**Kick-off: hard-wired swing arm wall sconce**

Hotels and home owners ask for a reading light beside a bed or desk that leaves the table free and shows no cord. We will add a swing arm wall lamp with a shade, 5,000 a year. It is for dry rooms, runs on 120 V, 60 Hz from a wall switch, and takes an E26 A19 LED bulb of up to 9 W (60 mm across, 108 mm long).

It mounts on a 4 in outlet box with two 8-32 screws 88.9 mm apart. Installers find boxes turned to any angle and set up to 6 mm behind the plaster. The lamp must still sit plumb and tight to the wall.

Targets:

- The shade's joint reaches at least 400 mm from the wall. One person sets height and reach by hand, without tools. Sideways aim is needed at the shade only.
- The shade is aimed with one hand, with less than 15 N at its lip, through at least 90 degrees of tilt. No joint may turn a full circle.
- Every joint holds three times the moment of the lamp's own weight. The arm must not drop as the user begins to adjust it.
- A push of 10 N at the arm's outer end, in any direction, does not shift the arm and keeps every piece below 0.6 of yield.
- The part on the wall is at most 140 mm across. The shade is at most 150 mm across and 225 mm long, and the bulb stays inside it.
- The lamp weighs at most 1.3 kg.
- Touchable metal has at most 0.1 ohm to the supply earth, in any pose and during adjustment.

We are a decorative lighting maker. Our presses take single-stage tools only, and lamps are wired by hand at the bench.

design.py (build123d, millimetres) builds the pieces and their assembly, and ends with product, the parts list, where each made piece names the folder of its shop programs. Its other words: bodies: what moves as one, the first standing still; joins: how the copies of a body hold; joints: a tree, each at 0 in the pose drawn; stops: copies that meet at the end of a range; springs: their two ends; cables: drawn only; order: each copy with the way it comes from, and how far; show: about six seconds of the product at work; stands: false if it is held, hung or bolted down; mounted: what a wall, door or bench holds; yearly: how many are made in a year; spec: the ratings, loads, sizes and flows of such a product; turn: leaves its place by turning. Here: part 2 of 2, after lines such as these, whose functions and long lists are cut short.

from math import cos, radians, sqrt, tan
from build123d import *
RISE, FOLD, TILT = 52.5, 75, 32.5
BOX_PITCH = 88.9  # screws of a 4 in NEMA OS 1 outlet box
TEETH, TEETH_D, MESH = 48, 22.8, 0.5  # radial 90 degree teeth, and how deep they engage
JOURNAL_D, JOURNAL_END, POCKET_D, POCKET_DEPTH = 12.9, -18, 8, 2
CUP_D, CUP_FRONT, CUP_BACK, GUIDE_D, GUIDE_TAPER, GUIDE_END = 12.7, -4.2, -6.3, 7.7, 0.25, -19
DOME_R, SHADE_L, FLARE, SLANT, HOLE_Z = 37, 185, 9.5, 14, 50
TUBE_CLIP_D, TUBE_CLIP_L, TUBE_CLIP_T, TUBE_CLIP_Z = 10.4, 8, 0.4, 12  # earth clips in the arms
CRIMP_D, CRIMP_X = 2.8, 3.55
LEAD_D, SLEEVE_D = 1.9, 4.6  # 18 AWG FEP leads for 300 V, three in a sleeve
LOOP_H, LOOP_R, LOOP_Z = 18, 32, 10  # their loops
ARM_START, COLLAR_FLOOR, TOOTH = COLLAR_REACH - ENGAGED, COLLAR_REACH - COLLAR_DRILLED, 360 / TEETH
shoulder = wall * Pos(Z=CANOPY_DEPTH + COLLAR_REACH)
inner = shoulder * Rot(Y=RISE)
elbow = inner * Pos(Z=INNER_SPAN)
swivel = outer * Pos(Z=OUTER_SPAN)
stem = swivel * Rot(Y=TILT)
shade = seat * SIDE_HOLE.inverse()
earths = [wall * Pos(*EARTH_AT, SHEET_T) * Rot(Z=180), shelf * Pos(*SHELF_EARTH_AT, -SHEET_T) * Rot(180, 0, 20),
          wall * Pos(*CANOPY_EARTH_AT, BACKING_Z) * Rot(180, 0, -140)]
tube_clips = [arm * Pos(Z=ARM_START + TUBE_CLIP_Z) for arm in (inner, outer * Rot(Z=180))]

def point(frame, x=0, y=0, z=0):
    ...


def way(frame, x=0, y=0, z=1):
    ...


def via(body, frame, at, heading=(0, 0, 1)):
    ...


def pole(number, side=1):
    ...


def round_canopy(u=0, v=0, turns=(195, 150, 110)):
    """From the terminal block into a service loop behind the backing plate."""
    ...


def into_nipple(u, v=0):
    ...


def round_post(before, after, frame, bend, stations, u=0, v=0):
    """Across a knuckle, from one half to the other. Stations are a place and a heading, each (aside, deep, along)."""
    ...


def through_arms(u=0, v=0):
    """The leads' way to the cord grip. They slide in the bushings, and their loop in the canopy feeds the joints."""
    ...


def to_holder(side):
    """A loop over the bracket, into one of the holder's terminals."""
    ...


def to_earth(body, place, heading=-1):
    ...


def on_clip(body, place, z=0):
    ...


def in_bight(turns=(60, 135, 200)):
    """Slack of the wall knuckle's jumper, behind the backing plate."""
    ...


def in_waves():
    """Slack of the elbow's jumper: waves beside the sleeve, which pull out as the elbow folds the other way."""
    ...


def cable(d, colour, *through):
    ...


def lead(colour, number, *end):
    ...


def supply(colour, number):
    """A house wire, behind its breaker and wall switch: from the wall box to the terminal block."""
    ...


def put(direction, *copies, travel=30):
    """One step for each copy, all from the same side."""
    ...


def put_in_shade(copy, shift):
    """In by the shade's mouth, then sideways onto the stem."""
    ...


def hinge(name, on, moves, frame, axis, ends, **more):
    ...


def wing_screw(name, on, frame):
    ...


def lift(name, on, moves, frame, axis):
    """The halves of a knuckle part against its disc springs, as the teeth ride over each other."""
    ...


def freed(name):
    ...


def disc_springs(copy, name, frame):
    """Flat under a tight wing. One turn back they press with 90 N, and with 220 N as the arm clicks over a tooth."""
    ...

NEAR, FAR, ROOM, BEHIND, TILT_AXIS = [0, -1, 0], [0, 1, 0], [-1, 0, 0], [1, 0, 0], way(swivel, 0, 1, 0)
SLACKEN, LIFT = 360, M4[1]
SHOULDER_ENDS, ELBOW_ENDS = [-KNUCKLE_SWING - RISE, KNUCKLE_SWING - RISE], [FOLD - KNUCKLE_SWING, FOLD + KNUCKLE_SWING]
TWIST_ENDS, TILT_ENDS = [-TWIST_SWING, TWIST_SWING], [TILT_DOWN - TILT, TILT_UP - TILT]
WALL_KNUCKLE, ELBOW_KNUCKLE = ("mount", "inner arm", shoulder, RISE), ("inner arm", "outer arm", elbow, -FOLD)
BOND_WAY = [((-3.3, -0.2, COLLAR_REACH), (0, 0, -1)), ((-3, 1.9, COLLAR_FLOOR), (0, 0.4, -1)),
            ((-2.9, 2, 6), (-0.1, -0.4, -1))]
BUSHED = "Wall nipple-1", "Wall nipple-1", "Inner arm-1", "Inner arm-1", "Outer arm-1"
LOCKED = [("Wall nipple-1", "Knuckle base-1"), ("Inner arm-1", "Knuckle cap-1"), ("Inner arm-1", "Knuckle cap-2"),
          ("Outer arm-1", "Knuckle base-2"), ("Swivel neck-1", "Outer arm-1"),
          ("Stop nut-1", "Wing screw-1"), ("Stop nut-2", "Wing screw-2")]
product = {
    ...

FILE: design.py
    "bodies": {
        "mount": ["Crossbar-1", "Canopy-1", "Knuckle base-1"],
        "wall wing": ["Wing screw-1", "Stop nut-1"],
        "wall washer": ["Thrust washer-1", "Disc spring stack-1"],
        "inner arm": ["Knuckle cap-1", "Inner arm-1", "Knuckle cap-2", "Arm bushing-3", "Arm bushing-4", "Set screw-2",
                      "Set screw-3", "Earth clip-1"],
        "elbow washer": ["Thrust washer-2", "Disc spring stack-2"],
        "outer arm": ["Knuckle base-2", "Outer arm-1", "Arm bushing-5", "Set screw-4", "Earth clip-2", "Swivel neck-1",
                      "Swivel washer-1", "Stop key-1", "Swivel spring-1"],
        "elbow wing": ["Wing screw-2", "Stop nut-2"],
        "barrel": ["Swivel barrel-1", "Ball cup-1"],
        "head": ["Ball stem-1", "Pivot pin-1", "Stem collar-1", "Outer saddle-1", "Shade-1", "Shade lock washer-1",
                 "Inner saddle-1", "Socket bracket-1", "Shade lock nut-1", "Lampholder-1", "Holder screw-1",
                 "Holder screw-2", "Earth lock washer-2", "Ring terminal-2", "Earth screw-2", "Nut M4-2", "Cord grip-1",
                 "Grip screw-1", "Nut M4-3", "Bulb-1"],
    },
    "joins": [
        ["Pivot pin-1", "Ball stem-1", "press"], ["Earth stud-1", "Canopy-1", "weld"],
        ["Earth clip-1", "Inner arm-1", "press"], ["Earth clip-2", "Outer arm-1", "press"],
        *[[f"Arm bushing-{number}", host, "press"] for number, host in enumerate(BUSHED, 1)],
        ["Supply bushing-1", "Crossbar-1", "snap"],
        *[[*pair, "glue"] for pair in LOCKED],  # thread locker; set screws on flats key the four collars
    ],
    "joints": [
        wing_screw("wall wing", "mount", shoulder),
        lift("wall", "mount", "wall washer", shoulder, NEAR),
        hinge("shoulder", "wall washer", "inner arm", shoulder, FAR, SHOULDER_ENDS,
              after=freed("wall"), holds_by=["Knuckle base-1", "Knuckle cap-1"]),
        hinge("elbow", "inner arm", "elbow washer", elbow, FAR, ELBOW_ENDS,
              after=freed("elbow"), holds_by=["Knuckle base-2", "Knuckle cap-2"]),
        lift("elbow", "elbow washer", "outer arm", elbow, FAR),
        wing_screw("elbow wing", "outer arm", elbow),
        hinge("twist", "outer arm", "barrel", swivel, way(swivel), TWIST_ENDS,
              holds_by=["Swivel washer-1", "Swivel barrel-1"]),
        hinge("tilt", "barrel", "head", swivel, TILT_AXIS, TILT_ENDS, holds_by=["Ball cup-1", "Ball stem-1"]),
    ],
    "stops": [
        {"joint": "wall wing", "at": SLACKEN, "between": ["Stop nut-1", "Knuckle base-1"]},
        {"joint": "elbow wing", "at": SLACKEN, "between": ["Stop nut-2", "Knuckle base-2"]},
        # On the wall, the elbow or the shade meets the plaster before the collars of the wall knuckle meet
        *[{"joint": "shoulder", "at": end, "between": ["Knuckle base-1", "Knuckle cap-1"]} for end in SHOULDER_ENDS],
        *[{"joint": "elbow", "at": end, "between": ["Knuckle base-2", "Knuckle cap-2"]} for end in ELBOW_ENDS],
        {"joint": "wall lift", "at": 0, "between": ["Knuckle base-1", "Knuckle cap-1"]},
        {"joint": "elbow lift", "at": 0, "between": ["Knuckle base-2", "Knuckle cap-2"]},
        *[{"joint": "twist", "at": end, "between": ["Stop key-1", "Swivel barrel-1"]} for end in TWIST_ENDS],
        *[{"joint": "tilt", "at": end, "between": ["Ball stem-1", "Swivel barrel-1"]} for end in TILT_ENDS],
    ],
    "springs": [{"copy": "Swivel spring-1", "from": ["outer arm", point(swivel, z=JOURNAL_END)],
                 "to": ["barrel", point(swivel, z=CUP_BACK)]},
                disc_springs("Disc spring stack-1", "wall", shoulder),
                disc_springs("Disc spring stack-2", "elbow", elbow)],
    "cables": [
        supply("black", 1), supply("white", -1), supply("green", 0),
        # The leads are fast only at the block and the cord grip; the points between are guides
        lead("black", 1, *to_holder(1)),  # line, to the centre contact
        lead("white", -1, *to_holder(-1)),  # neutral, to the screw shell
        lead("green", 0, via("head", earths[1], (LOOP_H, 0, LOOP_H / 2), (1, 0, -1)), to_earth("head", earths[1])),
        cable(LEAD_D, "green", pole(0), *round_canopy(0, SLEEVE_D, (195, 150)), to_earth("mount", earths[0])),
        cable(LEAD_D, "green", pole(0), *round_canopy(SLEEVE_D), to_earth("mount", earths[2])),
        cable(LEAD_D, "green", to_earth("mount", earths[2], 1), *in_bight(), *into_nipple(CRIMP_X - 1),
              *round_post(*WALL_KNUCKLE, BOND_WAY), on_clip("inner arm", tube_clips[0])),
        cable(LEAD_D, "green", on_clip("inner arm", tube_clips[0], TUBE_CLIP_L), *in_waves(),
              *round_post(*ELBOW_KNUCKLE, BOND_WAY), on_clip("outer arm", tube_clips[1])),
        cable(SLEEVE_D, "black", *through_arms()),
    ],
    "order": [  # the leads are fed as each knuckle is closed, and wired to the bracket before it goes in
        {"put": ["Crossbar-1"]},
        *put(ROOM, "Supply bushing-1", "Terminal block-1", "Block screw-1", "Block screw-2"),
        *put(ROOM, "Earth lock washer-1", "Ring terminal-1", "Earth screw-1"),
        *put(BEHIND, "Nut M3-1", "Nut M3-2", "Nut M4-1"),
        *put(ROOM, "Box screw-1", "Box screw-2", "Swivel bar-1", "Bar screw-1", "Bar screw-2"),
        # Two nuts lock the studs; two are set to meet the backing plate as the canopy's rim meets the wall.
        *put(ROOM, "Canopy screw-1", "Canopy screw-2", "Stud nut-1", "Stud nut-2", "Stud nut-3", "Stud nut-4"),
        {"group": "lamp", "steps": [
            {"put": ["Wall nipple-1"]},
            *put(ROOM, "Arm bushing-2", "Knuckle base-1"),
            *put(FAR, "Set screw-1"),
            {"group": "canopy", "steps": [{"put": ["Canopy-1"]}, *put(BEHIND, "Earth stud-1")]},
            *put(BEHIND, "@canopy", "Backing plate-1", "Wall lock nut-1", "Arm bushing-1"),
            *put(BEHIND, "Earth lock washer-3", "Ring terminal-3", "Nut M4-4"),
            {"group": "inner", "steps": [
                {"put": ["Inner arm-1"]},
                *put(-way(inner), "Earth clip-1", "Arm bushing-3", "Knuckle cap-1"),
                *put(way(inner), "Arm bushing-4", "Knuckle cap-2"),
                *put(FAR, "Set screw-2", "Set screw-3")]},
            *put(NEAR, "@inner", "Thrust washer-1", "Disc spring stack-1", "Wing screw-1"),
            *put(FAR, "Stop nut-1"),
            {"group": "outer", "steps": [
                {"put": ["Swivel barrel-1"]},
                {"put": ["Ball stem-1"], "from": -way(swivel), "travel": 60,
                 "turn": {"at": point(swivel), "axis": TILT_AXIS, "angle": -TILT}},
                *put(TILT_AXIS, "Pivot pin-1"),
                {"group": "neck", "steps": [{"put": ["Swivel neck-1"]}, *put(way(swivel), "Stop key-1")]},
                *put(-way(swivel), "Ball cup-1", "Swivel spring-1", "@neck"),
                *put(-way(swivel), "Swivel washer-1"),  # then the rim is rolled
                *put(-way(swivel), "Outer arm-1", "Earth clip-2", "Arm bushing-5", "Knuckle base-2"),
                *put(FAR, "Set screw-4")]},
            *put(FAR, "@outer"),
            *put(NEAR, "Thrust washer-2", "Disc spring stack-2", "Wing screw-2"),
            *put(FAR, "Stop nut-2"),
            *put(way(stem), "Stem collar-1", "Outer saddle-1", "Shade-1"),
            {"group": "bracket", "steps": [
                {"put": ["Socket bracket-1"]},
                *put(-way(shade), "Earth lock washer-2", "Ring terminal-2", "Earth screw-2"),
                *put(-way(shade), "Cord grip-1", "Grip screw-1"),
                *put(way(shade), "Nut M4-2", "Nut M4-3", travel=60)]},
            put_in_shade("Shade lock washer-1", 12), put_in_shade("Inner saddle-1", 12), put_in_shade("@bracket", 11),
            put_in_shade("Shade lock nut-1", 8),  # tightened in the empty shade, by a socket slotted for the leads
            *put(way(shade), "Lampholder-1", "Holder screw-1", "Holder screw-2", travel=SHADE_L)]},
        *put(ROOM, "@lamp", "Canopy nut-1", "Canopy nut-2"),
        *put(way(shade), "Bulb-1", travel=SHADE_L),
    ],
    "show": [
        {"light": True, "seconds": 0.4},
        {"move": {"wall wing": SLACKEN, "elbow wing": SLACKEN}, "seconds": 0.7},
        {"move": {"wall lift": MESH, "elbow lift": MESH}, "seconds": 0.1},
        {"move": {"shoulder": -4 * TOOTH, "elbow": 7 * TOOTH}, "seconds": 1.5},
        {"move": {"wall lift": 0, "elbow lift": 0}, "seconds": 0.1},
        {"move": {"wall wing": 0, "elbow wing": 0}, "seconds": 0.7},
        {"move": {"tilt": -35}, "seconds": 0.8},
        {"move": {"twist": 55}, "seconds": 0.8},
        {"move": {"tilt": 20, "twist": 0}, "seconds": 1},
    ],
    "stands": False,
    "mounted": ["Crossbar-1", "Box screw-1", "Box screw-2"],
    "spec": {"volts": 120, "watts": 9, "grams": 1180, "mates": [["Crossbar-1", f"holes {BOX_PITCH}"]],
             "loads": [{"joint": "shoulder", "newton_metres": 2.6}, {"joint": "elbow", "newton_metres": 1.3},
                       {"on": "Swivel barrel-1", "newtons": 10, "way": FAR, "at": point(swivel)}]},  # IEC 60598-1
}
